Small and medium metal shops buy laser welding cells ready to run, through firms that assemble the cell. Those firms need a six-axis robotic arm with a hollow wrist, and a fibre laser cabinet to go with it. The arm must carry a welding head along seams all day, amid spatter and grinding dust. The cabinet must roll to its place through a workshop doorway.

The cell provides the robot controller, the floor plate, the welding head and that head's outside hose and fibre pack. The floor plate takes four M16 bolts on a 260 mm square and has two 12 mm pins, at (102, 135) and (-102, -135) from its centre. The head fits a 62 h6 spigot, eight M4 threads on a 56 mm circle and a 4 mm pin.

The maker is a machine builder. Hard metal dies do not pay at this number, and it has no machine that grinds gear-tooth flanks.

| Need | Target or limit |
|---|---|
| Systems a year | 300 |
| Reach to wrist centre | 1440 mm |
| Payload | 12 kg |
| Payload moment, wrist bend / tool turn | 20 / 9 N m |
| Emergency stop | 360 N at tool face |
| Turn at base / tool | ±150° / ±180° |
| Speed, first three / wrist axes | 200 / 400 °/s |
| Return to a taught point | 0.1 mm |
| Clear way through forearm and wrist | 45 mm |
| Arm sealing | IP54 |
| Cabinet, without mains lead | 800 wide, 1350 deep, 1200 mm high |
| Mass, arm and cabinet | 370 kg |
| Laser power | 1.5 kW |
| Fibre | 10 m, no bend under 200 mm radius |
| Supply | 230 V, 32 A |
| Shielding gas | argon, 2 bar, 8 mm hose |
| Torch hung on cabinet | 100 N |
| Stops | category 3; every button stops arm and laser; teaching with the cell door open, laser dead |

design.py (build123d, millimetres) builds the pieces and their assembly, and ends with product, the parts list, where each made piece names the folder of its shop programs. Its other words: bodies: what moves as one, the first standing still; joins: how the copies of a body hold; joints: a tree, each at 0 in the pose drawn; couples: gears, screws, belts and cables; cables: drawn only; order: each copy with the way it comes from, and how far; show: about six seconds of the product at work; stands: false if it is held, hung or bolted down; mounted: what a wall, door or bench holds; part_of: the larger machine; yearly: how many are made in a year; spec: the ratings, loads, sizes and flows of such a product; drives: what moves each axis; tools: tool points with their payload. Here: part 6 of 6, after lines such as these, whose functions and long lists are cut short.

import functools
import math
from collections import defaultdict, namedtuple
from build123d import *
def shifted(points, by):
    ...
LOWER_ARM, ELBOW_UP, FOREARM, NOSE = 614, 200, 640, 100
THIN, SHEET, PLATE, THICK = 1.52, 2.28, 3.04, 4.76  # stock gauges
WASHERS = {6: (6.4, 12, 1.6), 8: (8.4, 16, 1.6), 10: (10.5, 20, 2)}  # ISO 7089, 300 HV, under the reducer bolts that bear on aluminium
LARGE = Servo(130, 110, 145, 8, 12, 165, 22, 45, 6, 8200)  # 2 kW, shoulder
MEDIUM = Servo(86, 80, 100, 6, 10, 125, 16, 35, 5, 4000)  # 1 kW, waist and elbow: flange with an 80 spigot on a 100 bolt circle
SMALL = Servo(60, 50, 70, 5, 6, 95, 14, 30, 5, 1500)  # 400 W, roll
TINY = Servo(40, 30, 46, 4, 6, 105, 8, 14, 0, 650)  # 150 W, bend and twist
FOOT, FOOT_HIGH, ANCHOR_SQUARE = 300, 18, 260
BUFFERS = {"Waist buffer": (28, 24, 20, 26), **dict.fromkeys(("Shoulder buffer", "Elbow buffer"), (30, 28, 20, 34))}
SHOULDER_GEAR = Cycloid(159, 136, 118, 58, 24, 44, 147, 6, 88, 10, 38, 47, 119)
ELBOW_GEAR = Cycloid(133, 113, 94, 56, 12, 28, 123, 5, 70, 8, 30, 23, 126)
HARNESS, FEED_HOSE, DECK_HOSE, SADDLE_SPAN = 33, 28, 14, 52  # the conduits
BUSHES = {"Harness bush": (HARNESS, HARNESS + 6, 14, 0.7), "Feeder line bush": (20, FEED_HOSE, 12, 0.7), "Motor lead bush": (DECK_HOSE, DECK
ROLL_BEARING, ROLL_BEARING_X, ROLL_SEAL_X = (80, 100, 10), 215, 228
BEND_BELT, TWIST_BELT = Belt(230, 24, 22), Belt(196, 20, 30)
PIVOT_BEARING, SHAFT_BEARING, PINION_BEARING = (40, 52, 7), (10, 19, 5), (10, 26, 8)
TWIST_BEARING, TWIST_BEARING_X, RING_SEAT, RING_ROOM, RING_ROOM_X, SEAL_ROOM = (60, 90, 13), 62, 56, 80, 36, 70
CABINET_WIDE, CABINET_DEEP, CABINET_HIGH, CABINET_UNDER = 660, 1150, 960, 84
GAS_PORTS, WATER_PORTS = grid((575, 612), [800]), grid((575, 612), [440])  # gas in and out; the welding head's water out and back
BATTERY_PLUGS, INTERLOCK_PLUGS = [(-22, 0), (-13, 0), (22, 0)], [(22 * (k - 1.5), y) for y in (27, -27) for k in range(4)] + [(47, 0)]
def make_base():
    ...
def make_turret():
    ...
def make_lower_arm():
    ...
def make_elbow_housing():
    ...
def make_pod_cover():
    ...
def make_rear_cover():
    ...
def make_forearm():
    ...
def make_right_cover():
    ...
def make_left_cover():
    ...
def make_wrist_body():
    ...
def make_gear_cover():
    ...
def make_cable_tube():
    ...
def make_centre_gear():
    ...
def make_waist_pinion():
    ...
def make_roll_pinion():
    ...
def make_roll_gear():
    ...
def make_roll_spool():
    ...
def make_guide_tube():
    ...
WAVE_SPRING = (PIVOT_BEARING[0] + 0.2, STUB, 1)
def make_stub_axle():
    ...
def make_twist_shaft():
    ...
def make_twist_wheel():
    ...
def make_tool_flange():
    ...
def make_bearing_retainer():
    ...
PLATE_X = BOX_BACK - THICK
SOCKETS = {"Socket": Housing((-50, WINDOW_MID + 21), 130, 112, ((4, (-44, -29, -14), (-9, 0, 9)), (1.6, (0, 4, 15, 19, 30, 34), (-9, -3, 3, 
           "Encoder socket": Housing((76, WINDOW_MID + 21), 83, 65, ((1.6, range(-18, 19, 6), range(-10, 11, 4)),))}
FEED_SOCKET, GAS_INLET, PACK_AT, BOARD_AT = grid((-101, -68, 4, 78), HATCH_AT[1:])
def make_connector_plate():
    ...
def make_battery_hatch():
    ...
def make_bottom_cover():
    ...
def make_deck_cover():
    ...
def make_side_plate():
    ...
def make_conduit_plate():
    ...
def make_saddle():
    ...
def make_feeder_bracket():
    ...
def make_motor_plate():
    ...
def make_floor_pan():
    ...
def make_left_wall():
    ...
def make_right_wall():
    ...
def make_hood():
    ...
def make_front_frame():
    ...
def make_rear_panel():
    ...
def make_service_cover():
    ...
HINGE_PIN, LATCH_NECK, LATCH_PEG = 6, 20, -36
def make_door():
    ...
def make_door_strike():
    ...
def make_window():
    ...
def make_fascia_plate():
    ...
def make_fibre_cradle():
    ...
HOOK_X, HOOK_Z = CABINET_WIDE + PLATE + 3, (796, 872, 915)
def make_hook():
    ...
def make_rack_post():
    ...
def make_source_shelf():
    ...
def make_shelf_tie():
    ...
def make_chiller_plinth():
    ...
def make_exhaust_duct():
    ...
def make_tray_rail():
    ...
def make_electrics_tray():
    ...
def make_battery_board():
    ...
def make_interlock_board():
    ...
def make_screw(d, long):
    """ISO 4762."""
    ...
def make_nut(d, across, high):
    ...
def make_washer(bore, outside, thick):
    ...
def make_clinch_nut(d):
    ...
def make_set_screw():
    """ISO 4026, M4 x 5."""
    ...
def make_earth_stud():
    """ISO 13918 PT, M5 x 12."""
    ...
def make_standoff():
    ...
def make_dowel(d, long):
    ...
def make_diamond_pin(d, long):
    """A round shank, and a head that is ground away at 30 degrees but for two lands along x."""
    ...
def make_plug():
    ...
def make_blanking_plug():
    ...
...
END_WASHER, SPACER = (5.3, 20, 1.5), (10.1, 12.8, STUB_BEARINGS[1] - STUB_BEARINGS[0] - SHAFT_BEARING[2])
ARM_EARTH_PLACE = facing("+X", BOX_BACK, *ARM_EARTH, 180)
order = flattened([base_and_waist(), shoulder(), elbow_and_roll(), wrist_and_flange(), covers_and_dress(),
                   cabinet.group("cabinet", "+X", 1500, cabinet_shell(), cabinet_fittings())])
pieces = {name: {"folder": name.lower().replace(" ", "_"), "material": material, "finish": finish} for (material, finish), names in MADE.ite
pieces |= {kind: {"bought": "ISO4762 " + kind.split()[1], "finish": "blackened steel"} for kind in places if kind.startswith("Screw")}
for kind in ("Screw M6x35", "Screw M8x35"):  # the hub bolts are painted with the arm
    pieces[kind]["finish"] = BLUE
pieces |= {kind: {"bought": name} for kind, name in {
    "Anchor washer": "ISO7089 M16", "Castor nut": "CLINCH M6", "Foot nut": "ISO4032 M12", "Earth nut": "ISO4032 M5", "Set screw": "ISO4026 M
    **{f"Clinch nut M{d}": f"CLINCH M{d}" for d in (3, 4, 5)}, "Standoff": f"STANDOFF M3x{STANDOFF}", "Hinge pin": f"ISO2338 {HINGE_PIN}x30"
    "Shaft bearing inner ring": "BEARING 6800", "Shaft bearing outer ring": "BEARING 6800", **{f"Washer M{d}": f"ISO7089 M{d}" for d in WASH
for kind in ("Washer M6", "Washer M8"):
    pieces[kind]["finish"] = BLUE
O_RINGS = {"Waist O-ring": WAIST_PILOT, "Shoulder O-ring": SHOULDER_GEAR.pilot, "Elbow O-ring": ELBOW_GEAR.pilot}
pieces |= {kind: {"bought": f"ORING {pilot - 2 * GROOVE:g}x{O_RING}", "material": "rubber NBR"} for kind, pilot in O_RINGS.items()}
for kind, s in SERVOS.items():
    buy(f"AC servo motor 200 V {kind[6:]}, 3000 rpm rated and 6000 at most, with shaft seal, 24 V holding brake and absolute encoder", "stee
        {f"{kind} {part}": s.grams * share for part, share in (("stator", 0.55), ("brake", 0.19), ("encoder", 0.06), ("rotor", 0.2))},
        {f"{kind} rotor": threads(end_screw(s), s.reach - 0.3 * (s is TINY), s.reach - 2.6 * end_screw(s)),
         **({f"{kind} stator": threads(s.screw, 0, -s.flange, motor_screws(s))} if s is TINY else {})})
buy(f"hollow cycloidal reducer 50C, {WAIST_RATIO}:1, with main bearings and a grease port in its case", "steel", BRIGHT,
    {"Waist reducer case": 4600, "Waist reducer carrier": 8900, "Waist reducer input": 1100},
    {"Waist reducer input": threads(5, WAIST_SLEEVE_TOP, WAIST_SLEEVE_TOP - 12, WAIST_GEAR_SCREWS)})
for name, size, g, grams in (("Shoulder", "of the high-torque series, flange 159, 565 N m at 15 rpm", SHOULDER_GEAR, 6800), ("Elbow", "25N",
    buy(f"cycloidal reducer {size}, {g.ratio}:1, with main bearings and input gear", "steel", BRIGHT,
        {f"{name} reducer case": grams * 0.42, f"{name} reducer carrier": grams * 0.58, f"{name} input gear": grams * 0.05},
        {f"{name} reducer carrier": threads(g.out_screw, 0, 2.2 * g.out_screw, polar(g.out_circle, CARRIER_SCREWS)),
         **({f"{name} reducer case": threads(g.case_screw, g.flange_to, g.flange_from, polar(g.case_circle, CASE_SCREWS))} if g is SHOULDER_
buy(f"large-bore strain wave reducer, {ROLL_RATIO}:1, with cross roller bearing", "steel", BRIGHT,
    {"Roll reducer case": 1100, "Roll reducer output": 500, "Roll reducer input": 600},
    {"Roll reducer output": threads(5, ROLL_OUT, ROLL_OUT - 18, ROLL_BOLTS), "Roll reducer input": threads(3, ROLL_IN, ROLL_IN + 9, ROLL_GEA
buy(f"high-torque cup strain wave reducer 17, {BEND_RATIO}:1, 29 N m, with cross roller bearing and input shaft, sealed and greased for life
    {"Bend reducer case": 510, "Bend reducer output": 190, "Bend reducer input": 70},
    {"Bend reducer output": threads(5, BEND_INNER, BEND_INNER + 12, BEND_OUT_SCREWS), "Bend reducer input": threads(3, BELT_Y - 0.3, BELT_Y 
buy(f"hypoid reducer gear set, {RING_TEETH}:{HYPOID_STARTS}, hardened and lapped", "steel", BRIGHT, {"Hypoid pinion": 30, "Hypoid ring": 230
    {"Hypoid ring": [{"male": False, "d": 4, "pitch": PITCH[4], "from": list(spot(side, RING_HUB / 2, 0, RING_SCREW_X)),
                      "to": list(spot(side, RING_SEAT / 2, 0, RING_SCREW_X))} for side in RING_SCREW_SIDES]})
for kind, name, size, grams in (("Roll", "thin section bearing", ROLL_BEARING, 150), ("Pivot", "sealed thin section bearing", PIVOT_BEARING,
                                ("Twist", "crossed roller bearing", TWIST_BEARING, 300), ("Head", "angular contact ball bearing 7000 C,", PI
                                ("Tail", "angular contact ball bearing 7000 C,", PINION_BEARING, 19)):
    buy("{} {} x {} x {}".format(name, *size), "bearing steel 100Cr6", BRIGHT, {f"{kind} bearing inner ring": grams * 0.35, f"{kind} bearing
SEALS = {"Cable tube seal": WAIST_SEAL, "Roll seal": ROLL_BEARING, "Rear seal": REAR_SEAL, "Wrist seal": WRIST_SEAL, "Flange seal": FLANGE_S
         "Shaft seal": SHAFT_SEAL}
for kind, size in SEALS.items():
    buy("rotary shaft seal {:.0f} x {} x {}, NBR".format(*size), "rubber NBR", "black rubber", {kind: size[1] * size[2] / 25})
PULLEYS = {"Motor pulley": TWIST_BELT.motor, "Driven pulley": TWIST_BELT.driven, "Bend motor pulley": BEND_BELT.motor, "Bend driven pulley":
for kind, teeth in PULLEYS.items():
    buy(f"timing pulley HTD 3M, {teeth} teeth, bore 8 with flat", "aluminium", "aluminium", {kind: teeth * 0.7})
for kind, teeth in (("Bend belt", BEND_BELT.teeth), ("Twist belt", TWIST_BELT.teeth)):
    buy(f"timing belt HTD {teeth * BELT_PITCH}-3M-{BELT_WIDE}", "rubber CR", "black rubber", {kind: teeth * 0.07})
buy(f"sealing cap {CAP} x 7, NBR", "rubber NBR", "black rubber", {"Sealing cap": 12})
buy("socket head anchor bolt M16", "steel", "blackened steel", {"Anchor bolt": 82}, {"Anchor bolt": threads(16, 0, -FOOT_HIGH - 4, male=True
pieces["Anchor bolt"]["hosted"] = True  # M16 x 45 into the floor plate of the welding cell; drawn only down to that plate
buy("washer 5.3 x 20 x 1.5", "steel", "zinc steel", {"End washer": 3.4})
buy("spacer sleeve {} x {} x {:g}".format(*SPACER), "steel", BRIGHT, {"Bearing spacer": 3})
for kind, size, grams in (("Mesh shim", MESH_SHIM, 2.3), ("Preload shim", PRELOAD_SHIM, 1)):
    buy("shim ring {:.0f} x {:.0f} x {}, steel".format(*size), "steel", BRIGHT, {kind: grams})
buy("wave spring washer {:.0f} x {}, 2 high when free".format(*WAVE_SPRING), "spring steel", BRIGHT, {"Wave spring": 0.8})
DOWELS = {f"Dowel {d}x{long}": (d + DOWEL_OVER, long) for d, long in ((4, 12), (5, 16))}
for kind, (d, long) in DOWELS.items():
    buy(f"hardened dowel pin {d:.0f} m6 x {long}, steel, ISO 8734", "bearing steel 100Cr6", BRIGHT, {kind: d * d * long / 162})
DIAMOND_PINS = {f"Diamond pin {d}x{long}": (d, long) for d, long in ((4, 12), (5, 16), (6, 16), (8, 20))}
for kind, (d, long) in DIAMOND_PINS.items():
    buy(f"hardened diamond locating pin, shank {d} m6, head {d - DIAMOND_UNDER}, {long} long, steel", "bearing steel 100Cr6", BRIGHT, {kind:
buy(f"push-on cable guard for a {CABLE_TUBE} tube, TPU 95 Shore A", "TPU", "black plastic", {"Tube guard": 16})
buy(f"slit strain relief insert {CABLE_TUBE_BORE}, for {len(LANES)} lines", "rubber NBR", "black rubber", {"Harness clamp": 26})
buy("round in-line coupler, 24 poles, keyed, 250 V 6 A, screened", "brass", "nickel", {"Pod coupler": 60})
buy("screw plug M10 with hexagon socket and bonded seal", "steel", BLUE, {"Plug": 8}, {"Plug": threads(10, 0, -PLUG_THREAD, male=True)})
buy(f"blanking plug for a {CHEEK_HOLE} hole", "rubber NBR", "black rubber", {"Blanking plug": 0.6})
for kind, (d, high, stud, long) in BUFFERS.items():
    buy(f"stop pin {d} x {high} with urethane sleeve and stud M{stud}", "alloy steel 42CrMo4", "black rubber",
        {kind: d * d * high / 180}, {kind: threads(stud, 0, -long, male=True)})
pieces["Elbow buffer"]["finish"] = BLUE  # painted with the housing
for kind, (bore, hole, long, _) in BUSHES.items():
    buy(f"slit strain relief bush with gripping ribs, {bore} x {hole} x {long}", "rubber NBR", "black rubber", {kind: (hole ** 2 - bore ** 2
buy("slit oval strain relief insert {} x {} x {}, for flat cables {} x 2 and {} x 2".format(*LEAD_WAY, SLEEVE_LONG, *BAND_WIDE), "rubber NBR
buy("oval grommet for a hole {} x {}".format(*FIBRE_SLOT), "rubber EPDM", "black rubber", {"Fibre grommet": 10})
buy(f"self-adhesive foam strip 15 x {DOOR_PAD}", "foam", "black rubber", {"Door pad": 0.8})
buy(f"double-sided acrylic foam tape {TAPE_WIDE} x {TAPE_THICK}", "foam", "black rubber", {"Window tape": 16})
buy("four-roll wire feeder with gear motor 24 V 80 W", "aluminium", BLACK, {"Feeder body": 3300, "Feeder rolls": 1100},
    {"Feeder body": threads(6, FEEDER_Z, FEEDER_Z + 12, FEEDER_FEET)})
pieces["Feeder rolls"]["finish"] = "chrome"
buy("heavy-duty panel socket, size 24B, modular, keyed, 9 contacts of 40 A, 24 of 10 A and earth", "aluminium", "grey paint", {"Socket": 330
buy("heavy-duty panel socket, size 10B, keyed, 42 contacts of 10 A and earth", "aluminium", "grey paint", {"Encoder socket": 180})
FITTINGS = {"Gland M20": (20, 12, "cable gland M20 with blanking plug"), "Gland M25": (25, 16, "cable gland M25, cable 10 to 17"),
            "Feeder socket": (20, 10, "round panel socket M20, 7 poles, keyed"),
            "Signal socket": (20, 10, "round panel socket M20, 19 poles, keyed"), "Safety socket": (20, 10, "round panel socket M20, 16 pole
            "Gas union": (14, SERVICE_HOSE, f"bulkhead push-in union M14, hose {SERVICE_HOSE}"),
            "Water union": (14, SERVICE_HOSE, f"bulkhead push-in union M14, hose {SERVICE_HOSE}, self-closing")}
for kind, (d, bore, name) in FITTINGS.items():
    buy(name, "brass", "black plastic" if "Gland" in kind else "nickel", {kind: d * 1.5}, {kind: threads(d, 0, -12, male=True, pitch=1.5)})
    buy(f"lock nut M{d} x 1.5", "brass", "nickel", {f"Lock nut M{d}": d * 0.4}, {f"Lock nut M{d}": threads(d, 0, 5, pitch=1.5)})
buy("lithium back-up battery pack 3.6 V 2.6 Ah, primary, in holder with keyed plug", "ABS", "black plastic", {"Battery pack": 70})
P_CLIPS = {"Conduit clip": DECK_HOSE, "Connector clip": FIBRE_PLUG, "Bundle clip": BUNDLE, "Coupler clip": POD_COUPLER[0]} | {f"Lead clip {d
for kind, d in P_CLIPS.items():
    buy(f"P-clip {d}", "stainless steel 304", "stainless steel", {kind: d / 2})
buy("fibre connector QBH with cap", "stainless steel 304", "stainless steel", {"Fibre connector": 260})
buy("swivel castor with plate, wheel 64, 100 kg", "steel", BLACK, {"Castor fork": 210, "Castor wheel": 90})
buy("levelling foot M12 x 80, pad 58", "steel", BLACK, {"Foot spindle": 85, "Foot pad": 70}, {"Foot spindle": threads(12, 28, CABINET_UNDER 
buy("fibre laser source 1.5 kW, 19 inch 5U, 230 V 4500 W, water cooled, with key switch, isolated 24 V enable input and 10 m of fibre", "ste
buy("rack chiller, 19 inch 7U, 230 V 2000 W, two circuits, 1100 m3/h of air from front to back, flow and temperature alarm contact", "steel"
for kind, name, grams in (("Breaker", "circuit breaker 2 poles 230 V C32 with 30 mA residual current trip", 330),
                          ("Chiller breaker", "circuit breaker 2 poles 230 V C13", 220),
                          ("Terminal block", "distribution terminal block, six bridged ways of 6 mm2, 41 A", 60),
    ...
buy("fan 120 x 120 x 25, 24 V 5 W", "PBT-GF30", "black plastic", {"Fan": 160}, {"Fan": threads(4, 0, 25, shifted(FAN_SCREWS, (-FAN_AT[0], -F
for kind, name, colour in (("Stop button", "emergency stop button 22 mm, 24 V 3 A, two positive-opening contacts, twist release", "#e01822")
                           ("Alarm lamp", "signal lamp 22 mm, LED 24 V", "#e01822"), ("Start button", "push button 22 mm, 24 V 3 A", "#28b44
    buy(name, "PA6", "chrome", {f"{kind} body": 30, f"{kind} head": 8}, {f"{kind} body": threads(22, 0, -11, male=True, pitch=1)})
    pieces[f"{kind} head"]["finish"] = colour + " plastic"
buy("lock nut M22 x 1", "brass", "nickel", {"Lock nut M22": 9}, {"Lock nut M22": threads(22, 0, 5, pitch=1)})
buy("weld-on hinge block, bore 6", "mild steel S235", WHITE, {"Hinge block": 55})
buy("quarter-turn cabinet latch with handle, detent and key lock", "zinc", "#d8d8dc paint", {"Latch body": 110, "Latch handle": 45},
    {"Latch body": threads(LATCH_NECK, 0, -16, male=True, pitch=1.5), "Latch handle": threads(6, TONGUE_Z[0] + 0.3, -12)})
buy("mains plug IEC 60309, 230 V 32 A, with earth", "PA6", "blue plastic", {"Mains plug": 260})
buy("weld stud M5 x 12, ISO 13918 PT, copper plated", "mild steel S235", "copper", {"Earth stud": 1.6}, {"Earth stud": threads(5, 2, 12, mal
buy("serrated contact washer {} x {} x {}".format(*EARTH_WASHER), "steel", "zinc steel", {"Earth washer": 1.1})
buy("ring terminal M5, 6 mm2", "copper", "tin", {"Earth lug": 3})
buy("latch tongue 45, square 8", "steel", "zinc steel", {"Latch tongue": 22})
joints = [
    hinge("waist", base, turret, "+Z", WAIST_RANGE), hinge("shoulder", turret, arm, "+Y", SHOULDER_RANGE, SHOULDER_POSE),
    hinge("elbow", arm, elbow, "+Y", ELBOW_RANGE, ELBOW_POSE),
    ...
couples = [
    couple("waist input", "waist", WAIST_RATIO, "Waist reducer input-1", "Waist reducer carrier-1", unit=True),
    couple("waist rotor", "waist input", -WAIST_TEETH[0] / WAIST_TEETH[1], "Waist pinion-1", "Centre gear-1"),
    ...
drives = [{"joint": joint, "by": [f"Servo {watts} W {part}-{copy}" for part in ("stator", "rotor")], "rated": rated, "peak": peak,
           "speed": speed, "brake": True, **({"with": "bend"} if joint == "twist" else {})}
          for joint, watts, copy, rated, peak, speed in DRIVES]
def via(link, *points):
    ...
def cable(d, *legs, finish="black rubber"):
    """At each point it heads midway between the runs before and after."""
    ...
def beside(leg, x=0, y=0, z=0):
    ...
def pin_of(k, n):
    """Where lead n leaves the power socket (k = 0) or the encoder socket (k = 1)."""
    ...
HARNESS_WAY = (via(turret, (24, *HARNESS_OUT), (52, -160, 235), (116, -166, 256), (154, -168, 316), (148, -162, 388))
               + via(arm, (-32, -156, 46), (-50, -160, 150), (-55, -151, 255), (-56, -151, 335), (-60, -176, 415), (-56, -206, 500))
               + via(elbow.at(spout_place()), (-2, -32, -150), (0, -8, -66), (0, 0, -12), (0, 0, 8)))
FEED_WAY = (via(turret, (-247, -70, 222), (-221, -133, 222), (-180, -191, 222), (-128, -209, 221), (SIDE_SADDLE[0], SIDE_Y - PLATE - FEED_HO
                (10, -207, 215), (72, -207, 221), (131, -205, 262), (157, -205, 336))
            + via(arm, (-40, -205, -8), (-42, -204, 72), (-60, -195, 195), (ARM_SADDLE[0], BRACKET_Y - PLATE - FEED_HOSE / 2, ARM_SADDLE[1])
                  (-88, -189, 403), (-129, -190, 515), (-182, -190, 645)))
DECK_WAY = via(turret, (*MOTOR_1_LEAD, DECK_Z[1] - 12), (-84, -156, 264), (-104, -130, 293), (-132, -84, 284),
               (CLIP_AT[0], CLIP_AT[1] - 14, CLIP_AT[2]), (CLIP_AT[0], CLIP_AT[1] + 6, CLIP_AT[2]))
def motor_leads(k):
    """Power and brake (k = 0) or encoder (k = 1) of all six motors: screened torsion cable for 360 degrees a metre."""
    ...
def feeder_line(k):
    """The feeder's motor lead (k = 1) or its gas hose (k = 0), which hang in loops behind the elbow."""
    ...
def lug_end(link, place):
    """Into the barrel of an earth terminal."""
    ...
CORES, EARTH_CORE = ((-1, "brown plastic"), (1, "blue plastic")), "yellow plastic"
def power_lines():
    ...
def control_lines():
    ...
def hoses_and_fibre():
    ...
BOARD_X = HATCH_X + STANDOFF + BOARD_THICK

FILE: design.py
PACK_PLUG, _, ENCODER_PLUG = shifted(BATTERY_PLUGS, BOARD_AT)
cables = flattened([
    motor_leads(0), motor_leads(1), feeder_line(0), feeder_line(1), cable(HARNESS, HARNESS_WAY), cable(FEED_HOSE, FEED_WAY), cable(DECK_HOSE, DECK_WAY),
    [cable(1.6, beside(via(base, (PLATE_X + 34, PACK_AT[0] + 14, PACK_AT[1]), (-203, PACK_AT[0] + 20, PACK_AT[1]), (-204, PACK_PLUG[0] - 12, PACK_AT[1]),
                           (BOARD_X + 16, *PACK_PLUG), (BOARD_X, *PACK_PLUG)), 0, 0, 1.25 * pole),
           finish=colour) for pole, colour in ((-1, "red plastic"), (1, "black plastic"))],
    # The board's lead lies in a loop, so that the hatch comes 120 out with the encoders still on the cell.
    cable(4, via(base, (BOARD_X, *ENCODER_PLUG), (BOARD_X + 14, *ENCODER_PLUG), (-200, 106, 32), (-190, 126, 32), (-196, 130, 60), (-214, 112, 66), (-210, 88, 52),
                 (-188, 100, 50), (-190, 120, 78), (-194, 104, 92), (-218, *pin_of(1, 7)), (PLATE_X + 18, *pin_of(1, 7)))),
    cable(3, via(base, (PLATE_X + 18, *pin_of(0, 7)), (-218, *pin_of(0, 7)), (-204, 8, 78), (-216, 22, 62)), lug_end(base, ARM_EARTH_PLACE), finish=EARTH_CORE),
    power_lines(), control_lines(), hoses_and_fibre(),
])

if __name__ == "__main__":
    assembly = Compound(children=[
        *[at * make_base() for at in places["Base"]],  # Base
        *[at * make_waist_case() for at in places["Waist reducer case"]],  # Waist reducer case
        *[at * make_waist_carrier() for at in places["Waist reducer carrier"]],  # Waist reducer carrier
        *[at * make_waist_input() for at in places["Waist reducer input"]],  # Waist reducer input
        *[at * make_o_ring(O_RINGS["Waist O-ring"] - 2 * GROOVE, O_RING) for at in places["Waist O-ring"]],  # Waist O-ring
        *[at * make_seal(*SEALS["Cable tube seal"]) for at in places["Cable tube seal"]],  # Cable tube seal
        *[at * make_centre_gear() for at in places["Centre gear"]],  # Centre gear
        *[at * make_buffer(*BUFFERS["Waist buffer"]) for at in places["Waist buffer"]],  # Waist buffer
        *[at * make_turret() for at in places["Turret"]],  # Turret
        *[at * make_cable_tube() for at in places["Cable tube"]],  # Cable tube
        *[at * make_tube_guard() for at in places["Tube guard"]],  # Tube guard
        *[at * make_harness_clamp() for at in places["Harness clamp"]],  # Harness clamp
        *[at * make_bush(*BUSHES["Harness bush"]) for at in places["Harness bush"]],  # Harness bush
        *[at * make_bush(*BUSHES["Feeder line bush"]) for at in places["Feeder line bush"]],  # Feeder line bush
        *[at * make_bush(*BUSHES["Motor lead bush"]) for at in places["Motor lead bush"]],  # Motor lead bush
        *[at * make_lead_sleeve() for at in places["Wrist lead sleeve"]],  # Wrist lead sleeve
        *[at * make_plug() for at in places["Plug"]],  # Plug
        *[at * make_stator(MEDIUM) for at in places["Servo 1000 W stator"]],  # Servo 1000 W stator
        *[at * make_brake(MEDIUM) for at in places["Servo 1000 W brake"]],  # Servo 1000 W brake
        *[at * make_encoder(MEDIUM) for at in places["Servo 1000 W encoder"]],  # Servo 1000 W encoder
        *[at * make_rotor(MEDIUM) for at in places["Servo 1000 W rotor"]],  # Servo 1000 W rotor
        *[at * make_waist_pinion() for at in places["Waist pinion"]],  # Waist pinion
        *[at * make_washer(*END_WASHER) for at in places["End washer"]],  # End washer
        *[at * make_cycloid_case(SHOULDER_GEAR) for at in places["Shoulder reducer case"]],  # Shoulder reducer case
        *[at * make_cycloid_carrier(SHOULDER_GEAR) for at in places["Shoulder reducer carrier"]],  # Shoulder reducer carrier
        *[at * make_o_ring(O_RINGS["Shoulder O-ring"] - 2 * GROOVE, O_RING) for at in places["Shoulder O-ring"]],  # Shoulder O-ring
        *[at * make_buffer(*BUFFERS["Shoulder buffer"]) for at in places["Shoulder buffer"]],  # Shoulder buffer
        *[at * make_lower_arm() for at in places["Lower arm"]],  # Lower arm
        *[at * make_stator(LARGE) for at in places["Servo 2000 W stator"]],  # Servo 2000 W stator
        *[at * make_brake(LARGE) for at in places["Servo 2000 W brake"]],  # Servo 2000 W brake
        *[at * make_encoder(LARGE) for at in places["Servo 2000 W encoder"]],  # Servo 2000 W encoder
        *[at * make_rotor(LARGE) for at in places["Servo 2000 W rotor"]],  # Servo 2000 W rotor
        *[at * make_input_gear(SHOULDER_GEAR, LARGE) for at in places["Shoulder input gear"]],  # Shoulder input gear
        *[at * make_elbow_housing() for at in places["Elbow housing"]],  # Elbow housing
        *[at * make_buffer(*BUFFERS["Elbow buffer"]) for at in places["Elbow buffer"]],  # Elbow buffer
        *[at * make_cycloid_case(ELBOW_GEAR) for at in places["Elbow reducer case"]],  # Elbow reducer case
        *[at * make_cycloid_carrier(ELBOW_GEAR) for at in places["Elbow reducer carrier"]],  # Elbow reducer carrier
        *[at * make_o_ring(O_RINGS["Elbow O-ring"] - 2 * GROOVE, O_RING) for at in places["Elbow O-ring"]],  # Elbow O-ring
        *[at * make_roll_case() for at in places["Roll reducer case"]],  # Roll reducer case
        *[at * make_roll_output() for at in places["Roll reducer output"]],  # Roll reducer output
        *[at * make_roll_input() for at in places["Roll reducer input"]],  # Roll reducer input
        *[at * make_roll_gear() for at in places["Roll gear"]],  # Roll gear
        *[at * make_roll_spool() for at in places["Roll spool"]],  # Roll spool
        *[at * make_guide_tube() for at in places["Guide tube"]],  # Guide tube
        *[at * make_inner_ring(ROLL_BEARING) for at in places["Roll bearing inner ring"]],  # Roll bearing inner ring
        *[at * make_outer_ring(ROLL_BEARING) for at in places["Roll bearing outer ring"]],  # Roll bearing outer ring
        *[at * make_seal(*SEALS["Roll seal"]) for at in places["Roll seal"]],  # Roll seal
        *[at * make_rear_cover() for at in places["Rear cover"]],  # Rear cover
        *[at * make_seal(*SEALS["Rear seal"]) for at in places["Rear seal"]],  # Rear seal
        *[at * make_stator(SMALL) for at in places["Servo 400 W stator"]],  # Servo 400 W stator
        *[at * make_brake(SMALL) for at in places["Servo 400 W brake"]],  # Servo 400 W brake
        *[at * make_encoder(SMALL) for at in places["Servo 400 W encoder"]],  # Servo 400 W encoder
        *[at * make_rotor(SMALL) for at in places["Servo 400 W rotor"]],  # Servo 400 W rotor
        *[at * make_roll_pinion() for at in places["Roll pinion"]],  # Roll pinion
        *[at * make_input_gear(ELBOW_GEAR, MEDIUM) for at in places["Elbow input gear"]],  # Elbow input gear
        *[at * make_forearm() for at in places["Forearm"]],  # Forearm
        *[at * make_blanking_plug() for at in places["Blanking plug"]],  # Blanking plug
        *[at * make_wrist_body() for at in places["Wrist body"]],  # Wrist body
        *[at * make_seal(*SEALS["Wrist seal"]) for at in places["Wrist seal"]],  # Wrist seal
        *[at * make_hypoid_pinion() for at in places["Hypoid pinion"]],  # Hypoid pinion

        *[at * make_inner_ring(SHAFT_BEARING) for at in places["Shaft bearing inner ring"]],  # Shaft bearing inner ring
        *[at * make_outer_ring(SHAFT_BEARING) for at in places["Shaft bearing outer ring"]],  # Shaft bearing outer ring
        *[at * make_twist_wheel() for at in places["Twist wheel"]],  # Twist wheel
        *[at * make_angular_ring(PINION_BEARING, False) for at in places["Head bearing inner ring"]],  # Head bearing inner ring
        *[at * make_angular_ring(PINION_BEARING, True) for at in places["Head bearing outer ring"]],  # Head bearing outer ring
        *[at * make_angular_ring(PINION_BEARING, False) for at in places["Tail bearing inner ring"]],  # Tail bearing inner ring
        *[at * make_angular_ring(PINION_BEARING, True) for at in places["Tail bearing outer ring"]],  # Tail bearing outer ring
        *[at * make_washer(*PRELOAD_SHIM) for at in places["Preload shim"]],  # Preload shim
        *[at * make_washer(*MESH_SHIM) for at in places["Mesh shim"]],  # Mesh shim
        *[at * make_washer(*WAVE_SPRING) for at in places["Wave spring"]],  # Wave spring
        *[at * make_gear_cover() for at in places["Gear cover"]],  # Gear cover
        *[at * make_inner_ring(PIVOT_BEARING) for at in places["Pivot bearing inner ring"]],  # Pivot bearing inner ring
        *[at * make_outer_ring(PIVOT_BEARING) for at in places["Pivot bearing outer ring"]],  # Pivot bearing outer ring
        *[at * make_tool_flange() for at in places["Tool flange"]],  # Tool flange
        *[at * make_bearing_retainer() for at in places["Bearing retainer"]],  # Bearing retainer
        *[at * make_seal(*SEALS["Flange seal"]) for at in places["Flange seal"]],  # Flange seal
        *[at * make_inner_ring(TWIST_BEARING) for at in places["Twist bearing inner ring"]],  # Twist bearing inner ring
        *[at * make_outer_ring(TWIST_BEARING) for at in places["Twist bearing outer ring"]],  # Twist bearing outer ring
        *[at * make_hypoid_ring() for at in places["Hypoid ring"]],  # Hypoid ring
        *[at * make_set_screw() for at in places["Set screw"]],  # Set screw
        *[at * make_bend_case() for at in places["Bend reducer case"]],  # Bend reducer case
        *[at * make_bend_output() for at in places["Bend reducer output"]],  # Bend reducer output
        *[at * make_bend_input() for at in places["Bend reducer input"]],  # Bend reducer input
        *[at * make_sealing_cap() for at in places["Sealing cap"]],  # Sealing cap
        *[at * make_stub_axle() for at in places["Stub axle"]],  # Stub axle
        *[at * make_twist_shaft() for at in places["Twist shaft"]],  # Twist shaft
        *[at * make_seal(*SEALS["Shaft seal"]) for at in places["Shaft seal"]],  # Shaft seal
        *[at * make_washer(*SPACER) for at in places["Bearing spacer"]],  # Bearing spacer
        *[at * make_pulley(PULLEYS["Driven pulley"]) for at in places["Driven pulley"]],  # Driven pulley
        *[at * make_pulley(PULLEYS["Bend driven pulley"]) for at in places["Bend driven pulley"]],  # Bend driven pulley
        *[at * make_stator(TINY) for at in places["Servo 150 W stator"]],  # Servo 150 W stator
        *[at * make_brake(TINY) for at in places["Servo 150 W brake"]],  # Servo 150 W brake
        *[at * make_encoder(TINY) for at in places["Servo 150 W encoder"]],  # Servo 150 W encoder
        *[at * make_rotor(TINY) for at in places["Servo 150 W rotor"]],  # Servo 150 W rotor
        *[at * make_motor_plate() for at in places["Motor plate"]],  # Motor plate
        *[at * make_pulley(PULLEYS["Motor pulley"]) for at in places["Motor pulley"]],  # Motor pulley
        *[at * make_pulley(PULLEYS["Bend motor pulley"]) for at in places["Bend motor pulley"]],  # Bend motor pulley
        *[at * make_belt(BEND_BELT) for at in places["Bend belt"]],  # Bend belt
        *[at * make_belt(TWIST_BELT) for at in places["Twist belt"]],  # Twist belt
        *[at * make_right_cover() for at in places["Right cover"]],  # Right cover
        *[at * make_left_cover() for at in places["Left cover"]],  # Left cover
        *[at * make_pod_cover() for at in places["Pod cover"]],  # Pod cover
        *[at * make_pod_coupler() for at in places["Pod coupler"]],  # Pod coupler
        *[at * make_p_clip(P_CLIPS["Coupler clip"]) for at in places["Coupler clip"]],  # Coupler clip
        *[at * make_feeder_bracket() for at in places["Feeder bracket"]],  # Feeder bracket
        *[at * make_feeder_body() for at in places["Feeder body"]],  # Feeder body
        *[at * make_feeder_rolls() for at in places["Feeder rolls"]],  # Feeder rolls
        *[at * make_conduit_plate() for at in places["Conduit plate"]],  # Conduit plate
        *[at * make_clinch_nut(5) for at in places["Clinch nut M5"]],  # Clinch nut M5
        *[at * make_saddle() for at in places["Saddle"]],  # Saddle
        *[at * make_side_plate() for at in places["Side plate"]],  # Side plate
        *[at * make_deck_cover() for at in places["Deck cover"]],  # Deck cover
        *[at * make_bulkhead(*FITTINGS["Gland M20"][:2], shut=True) for at in places["Gland M20"]],  # Gland M20
        *[at * make_nut(20, 25, 5) for at in places["Lock nut M20"]],  # Lock nut M20
        *[at * make_p_clip(P_CLIPS["Conduit clip"]) for at in places["Conduit clip"]],  # Conduit clip
        *[at * make_connector_plate() for at in places["Connector plate"]],  # Connector plate
        *[at * make_battery_hatch() for at in places["Battery hatch"]],  # Battery hatch
        *[at * make_earth_stud() for at in places["Earth stud"]],  # Earth stud
        *[at * make_washer(*EARTH_WASHER) for at in places["Earth washer"]],  # Earth washer
        *[at * make_earth_lug() for at in places["Earth lug"]],  # Earth lug
        *[at * make_nut(5, 8, 4.7) for at in places["Earth nut"]],  # Earth nut
        *[at * make_standoff() for at in places["Standoff"]],  # Standoff
        *[at * make_socket(SOCKETS["Socket"]) for at in places["Socket"]],  # Socket
        *[at * make_socket(SOCKETS["Encoder socket"]) for at in places["Encoder socket"]],  # Encoder socket
        *[at * make_bulkhead(*FITTINGS["Feeder socket"][:2]) for at in places["Feeder socket"]],  # Feeder socket
        *[at * make_bulkhead(*FITTINGS["Gas union"][:2]) for at in places["Gas union"]],  # Gas union
        *[at * make_nut(14, 19, 5) for at in places["Lock nut M14"]],  # Lock nut M14
        *[at * make_battery_board() for at in places["Battery board"]],  # Battery board
        *[at * make_battery_pack() for at in places["Battery pack"]],  # Battery pack
        *[at * make_bottom_cover() for at in places["Bottom cover"]],  # Bottom cover
        *[at * make_p_clip(P_CLIPS["Bundle clip"]) for at in places["Bundle clip"]],  # Bundle clip
        *[at * make_washer(17, 30, 3) for at in places["Anchor washer"]],  # Anchor washer
        *[at * make_screw(16, FOOT_HIGH + 4) for at in places["Anchor bolt"]],  # Anchor bolt
        *[at * make_floor_pan() for at in places["Floor pan"]],  # Floor pan
        *[at * make_nut(12, 18, 10.8) for at in places["Foot nut"]],  # Foot nut
        *[at * make_source_shelf() for at in places["Source shelf"]],  # Source shelf
        *[at * make_shelf_tie() for at in places["Shelf tie"]],  # Shelf tie
        *[at * make_chiller_plinth() for at in places["Chiller plinth"]],  # Chiller plinth
        *[at * make_exhaust_duct() for at in places["Exhaust duct"]],  # Exhaust duct
        *[at * make_tray_rail() for at in places["Tray rail"]],  # Tray rail
        *[at * make_rack_post() for at in places["Rack post"]],  # Rack post
        *[at * make_left_wall() for at in places["Left wall"]],  # Left wall
        *[at * make_right_wall() for at in places["Right wall"]],  # Right wall
        *[at * make_electrics_tray() for at in places["Electrics tray"]],  # Electrics tray
        *[at * make_clinch_nut(4) for at in places["Clinch nut M4"]],  # Clinch nut M4
        *[at * make_door_strike() for at in places["Door strike"]],  # Door strike
        *[at * make_hood() for at in places["Hood"]],  # Hood
        *[at * make_front_frame() for at in places["Front frame"]],  # Front frame
        *[at * make_clinch_nut(3) for at in places["Clinch nut M3"]],  # Clinch nut M3
        *[at * make_hinge_block() for at in places["Hinge block"]],  # Hinge block
        *[at * make_castor_fork() for at in places["Castor fork"]],  # Castor fork
        *[at * make_castor_wheel() for at in places["Castor wheel"]],  # Castor wheel
        *[at * make_clinch_nut(6) for at in places["Castor nut"]],  # Castor nut
        *[at * make_foot_spindle() for at in places["Foot spindle"]],  # Foot spindle
        *[at * make_foot_pad() for at in places["Foot pad"]],  # Foot pad
        *[at * make_switchgear("Breaker") for at in places["Breaker"]],  # Breaker
        *[at * make_switchgear("Chiller breaker") for at in places["Chiller breaker"]],  # Chiller breaker
        *[at * make_switchgear("Terminal block") for at in places["Terminal block"]],  # Terminal block
        *[at * make_switchgear("Safety relay") for at in places["Safety relay"]],  # Safety relay
        *[at * make_switchgear("Contactor") for at in places["Contactor"]],  # Contactor
        *[at * make_switchgear("Mains filter") for at in places["Mains filter"]],  # Mains filter
        *[at * make_switchgear("Power supply") for at in places["Power supply"]],  # Power supply
        *[at * make_switchgear("Gas valve") for at in places["Gas valve"]],  # Gas valve
        *[at * make_p_clip(P_CLIPS["Lead clip 16"]) for at in places["Lead clip 16"]],  # Lead clip 16
        *[at * make_p_clip(P_CLIPS["Lead clip 12"]) for at in places["Lead clip 12"]],  # Lead clip 12
        *[at * make_interlock_board() for at in places["Interlock board"]],  # Interlock board
        *[at * make_laser_source() for at in places["Laser source"]],  # Laser source
        *[at * make_chiller() for at in places["Chiller"]],  # Chiller
        *[at * make_fascia_plate() for at in places["Fascia plate"]],  # Fascia plate
        *[at * make_control_body() for at in places["Stop button body"]],  # Stop button body
        *[at * make_control_head(40, 34) for at in places["Stop button head"]],  # Stop button head
        *[at * make_control_body() for at in places["Alarm lamp body"]],  # Alarm lamp body
        *[at * make_control_head(24, 16) for at in places["Alarm lamp head"]],  # Alarm lamp head
        *[at * make_control_body() for at in places["Start button body"]],  # Start button body
        *[at * make_control_head(25, 20) for at in places["Start button head"]],  # Start button head
        *[at * make_nut(22, 27, 5) for at in places["Lock nut M22"]],  # Lock nut M22
        *[at * make_door_pad() for at in places["Door pad"]],  # Door pad
        *[at * make_door() for at in places["Door"]],  # Door
        *[at * make_window_tape() for at in places["Window tape"]],  # Window tape
        *[at * make_window() for at in places["Window"]],  # Window
        *[at * make_latch_body() for at in places["Latch body"]],  # Latch body
        *[at * make_latch_handle() for at in places["Latch handle"]],  # Latch handle
        *[at * make_dowel(HINGE_PIN, 30) for at in places["Hinge pin"]],  # Hinge pin
        *[at * make_latch_tongue() for at in places["Latch tongue"]],  # Latch tongue
        *[at * make_fibre_cradle() for at in places["Fibre cradle"]],  # Fibre cradle
        *[at * make_fibre_grommet() for at in places["Fibre grommet"]],  # Fibre grommet
        *[at * make_fibre_connector() for at in places["Fibre connector"]],  # Fibre connector
        *[at * make_p_clip(P_CLIPS["Connector clip"]) for at in places["Connector clip"]],  # Connector clip
        *[at * make_hook() for at in places["Hook"]],  # Hook
        *[at * make_rear_panel() for at in places["Rear panel"]],  # Rear panel
        *[at * make_service_cover() for at in places["Service cover"]],  # Service cover
        *[at * make_fan() for at in places["Fan"]],  # Fan
        *[at * make_bulkhead(*FITTINGS["Gland M25"][:2]) for at in places["Gland M25"]],  # Gland M25
        *[at * make_nut(25, 30, 5) for at in places["Lock nut M25"]],  # Lock nut M25
        *[at * make_bulkhead(*FITTINGS["Signal socket"][:2]) for at in places["Signal socket"]],  # Signal socket
        *[at * make_bulkhead(*FITTINGS["Safety socket"][:2]) for at in places["Safety socket"]],  # Safety socket
        *[at * make_bulkhead(*FITTINGS["Water union"][:2]) for at in places["Water union"]],  # Water union
        *[at * make_mains_plug() for at in places["Mains plug"]],  # Mains plug
        *[at * make_dowel(*DOWELS["Dowel 4x12"]) for at in places["Dowel 4x12"]],  # Dowel 4x12
        *[at * make_dowel(*DOWELS["Dowel 5x16"]) for at in places["Dowel 5x16"]],  # Dowel 5x16
        *[at * make_diamond_pin(*DIAMOND_PINS["Diamond pin 4x12"]) for at in places["Diamond pin 4x12"]],  # Diamond pin 4x12
        *[at * make_diamond_pin(*DIAMOND_PINS["Diamond pin 5x16"]) for at in places["Diamond pin 5x16"]],  # Diamond pin 5x16
        *[at * make_diamond_pin(*DIAMOND_PINS["Diamond pin 6x16"]) for at in places["Diamond pin 6x16"]],  # Diamond pin 6x16
        *[at * make_diamond_pin(*DIAMOND_PINS["Diamond pin 8x20"]) for at in places["Diamond pin 8x20"]],  # Diamond pin 8x20
        *[at * make_washer(*WASHERS[6]) for at in places["Washer M6"]],  # Washer M6
        *[at * make_washer(*WASHERS[8]) for at in places["Washer M8"]],  # Washer M8
        *[at * make_washer(*WASHERS[10]) for at in places["Washer M10"]],  # Washer M10
        *[at * make_screw(3, 6) for at in places["Screw M3x6"]],  # Screw M3x6
        *[at * make_screw(3, 8) for at in places["Screw M3x8"]],  # Screw M3x8
        *[at * make_screw(3, 12) for at in places["Screw M3x12"]],  # Screw M3x12
        *[at * make_screw(3, 16) for at in places["Screw M3x16"]],  # Screw M3x16
        *[at * make_screw(4, 6) for at in places["Screw M4x6"]],  # Screw M4x6
        *[at * make_screw(4, 8) for at in places["Screw M4x8"]],  # Screw M4x8
        *[at * make_screw(4, 10) for at in places["Screw M4x10"]],  # Screw M4x10
        *[at * make_screw(4, 12) for at in places["Screw M4x12"]],  # Screw M4x12
        *[at * make_screw(4, 16) for at in places["Screw M4x16"]],  # Screw M4x16
        *[at * make_screw(5, 6) for at in places["Screw M5x6"]],  # Screw M5x6
        *[at * make_screw(5, 8) for at in places["Screw M5x8"]],  # Screw M5x8
        *[at * make_screw(5, 10) for at in places["Screw M5x10"]],  # Screw M5x10
        *[at * make_screw(5, 12) for at in places["Screw M5x12"]],  # Screw M5x12
        *[at * make_screw(5, 16) for at in places["Screw M5x16"]],  # Screw M5x16
        *[at * make_screw(5, 20) for at in places["Screw M5x20"]],  # Screw M5x20
        *[at * make_screw(5, 25) for at in places["Screw M5x25"]],  # Screw M5x25
        *[at * make_screw(5, 35) for at in places["Screw M5x35"]],  # Screw M5x35
        *[at * make_screw(5, 120) for at in places["Screw M5x120"]],  # Screw M5x120
        *[at * make_screw(6, 12) for at in places["Screw M6x12"]],  # Screw M6x12
        *[at * make_screw(6, 16) for at in places["Screw M6x16"]],  # Screw M6x16
        *[at * make_screw(6, 20) for at in places["Screw M6x20"]],  # Screw M6x20
        *[at * make_screw(6, 35) for at in places["Screw M6x35"]],  # Screw M6x35
        *[at * make_screw(6, 60) for at in places["Screw M6x60"]],  # Screw M6x60
        *[at * make_screw(8, 20) for at in places["Screw M8x20"]],  # Screw M8x20
        *[at * make_screw(8, 25) for at in places["Screw M8x25"]],  # Screw M8x25
        *[at * make_screw(8, 35) for at in places["Screw M8x35"]],  # Screw M8x35
        *[at * make_screw(10, 35) for at in places["Screw M10x35"]],  # Screw M10x35
        *[at * make_screw(10, 40) for at in places["Screw M10x40"]],  # Screw M10x40
        *[at * make_screw(10, 90) for at in places["Screw M10x90"]],  # Screw M10x90
    ])

product = {
    "name": "Robotic laser welding system: six-axis hollow-wrist arm and fibre laser cabinet",
    "yearly": 300,
    "pieces": pieces, "bodies": dict(bodies), "joins": joins, "joints": joints, "couples": couples, "drives": drives, "cables": cables, "order": order,
    "tools": [{"on": "Tool flange-1", "at": flange.point(0, 0, NOSE), "payload_kg": 12}],
    "stands": False, "mounted": ["Base-1"], "part_of": "laser welding cell, with its floor plate, robot controller, welding head and work table",
    "show": [{"move": {"waist": -60, "shoulder": 60, "elbow": -10, "bend": -20}, "seconds": 1.5},
             {"move": {"waist": -110, "shoulder": 85, "elbow": -40, "roll": 25, "bend": -15, "twist": 210}, "seconds": 2.5, "steady": True},
             {"move": {"waist": 0, "shoulder": 0, "elbow": 0, "roll": 0, "bend": 0, "twist": 0}, "seconds": 2}],
    "spec": {"grams": 300000, "volts": 230, "watts": 6600, "mates": [["Tool flange-1", "PCD 56"]],
             "flows": [{"of": "argon", "bar": 2, "in": cabinet.point(GAS_PORTS[0][0], CABINET_DEEP + 8, GAS_PORTS[0][1]), "out": cabinet.point(GAS_PORTS[1][0], CABINET_DEEP + 8, GAS_PORTS[1][1]), "bore": 4}],
             # the payload in an emergency stop, at 3 g; a torch with its hoses on the hook
             "loads": [{"on": "Tool flange-1", "newtons": 360, "way": [0, 0, -1], "at": flange.point(0, 0, NOSE)},
                       {"on": "Hook-1", "newtons": 100, "way": [0, 0, -1], "at": cabinet.point(HOOK_X + 10, PLATE / 2, HOOK_Z[1])}]},
}
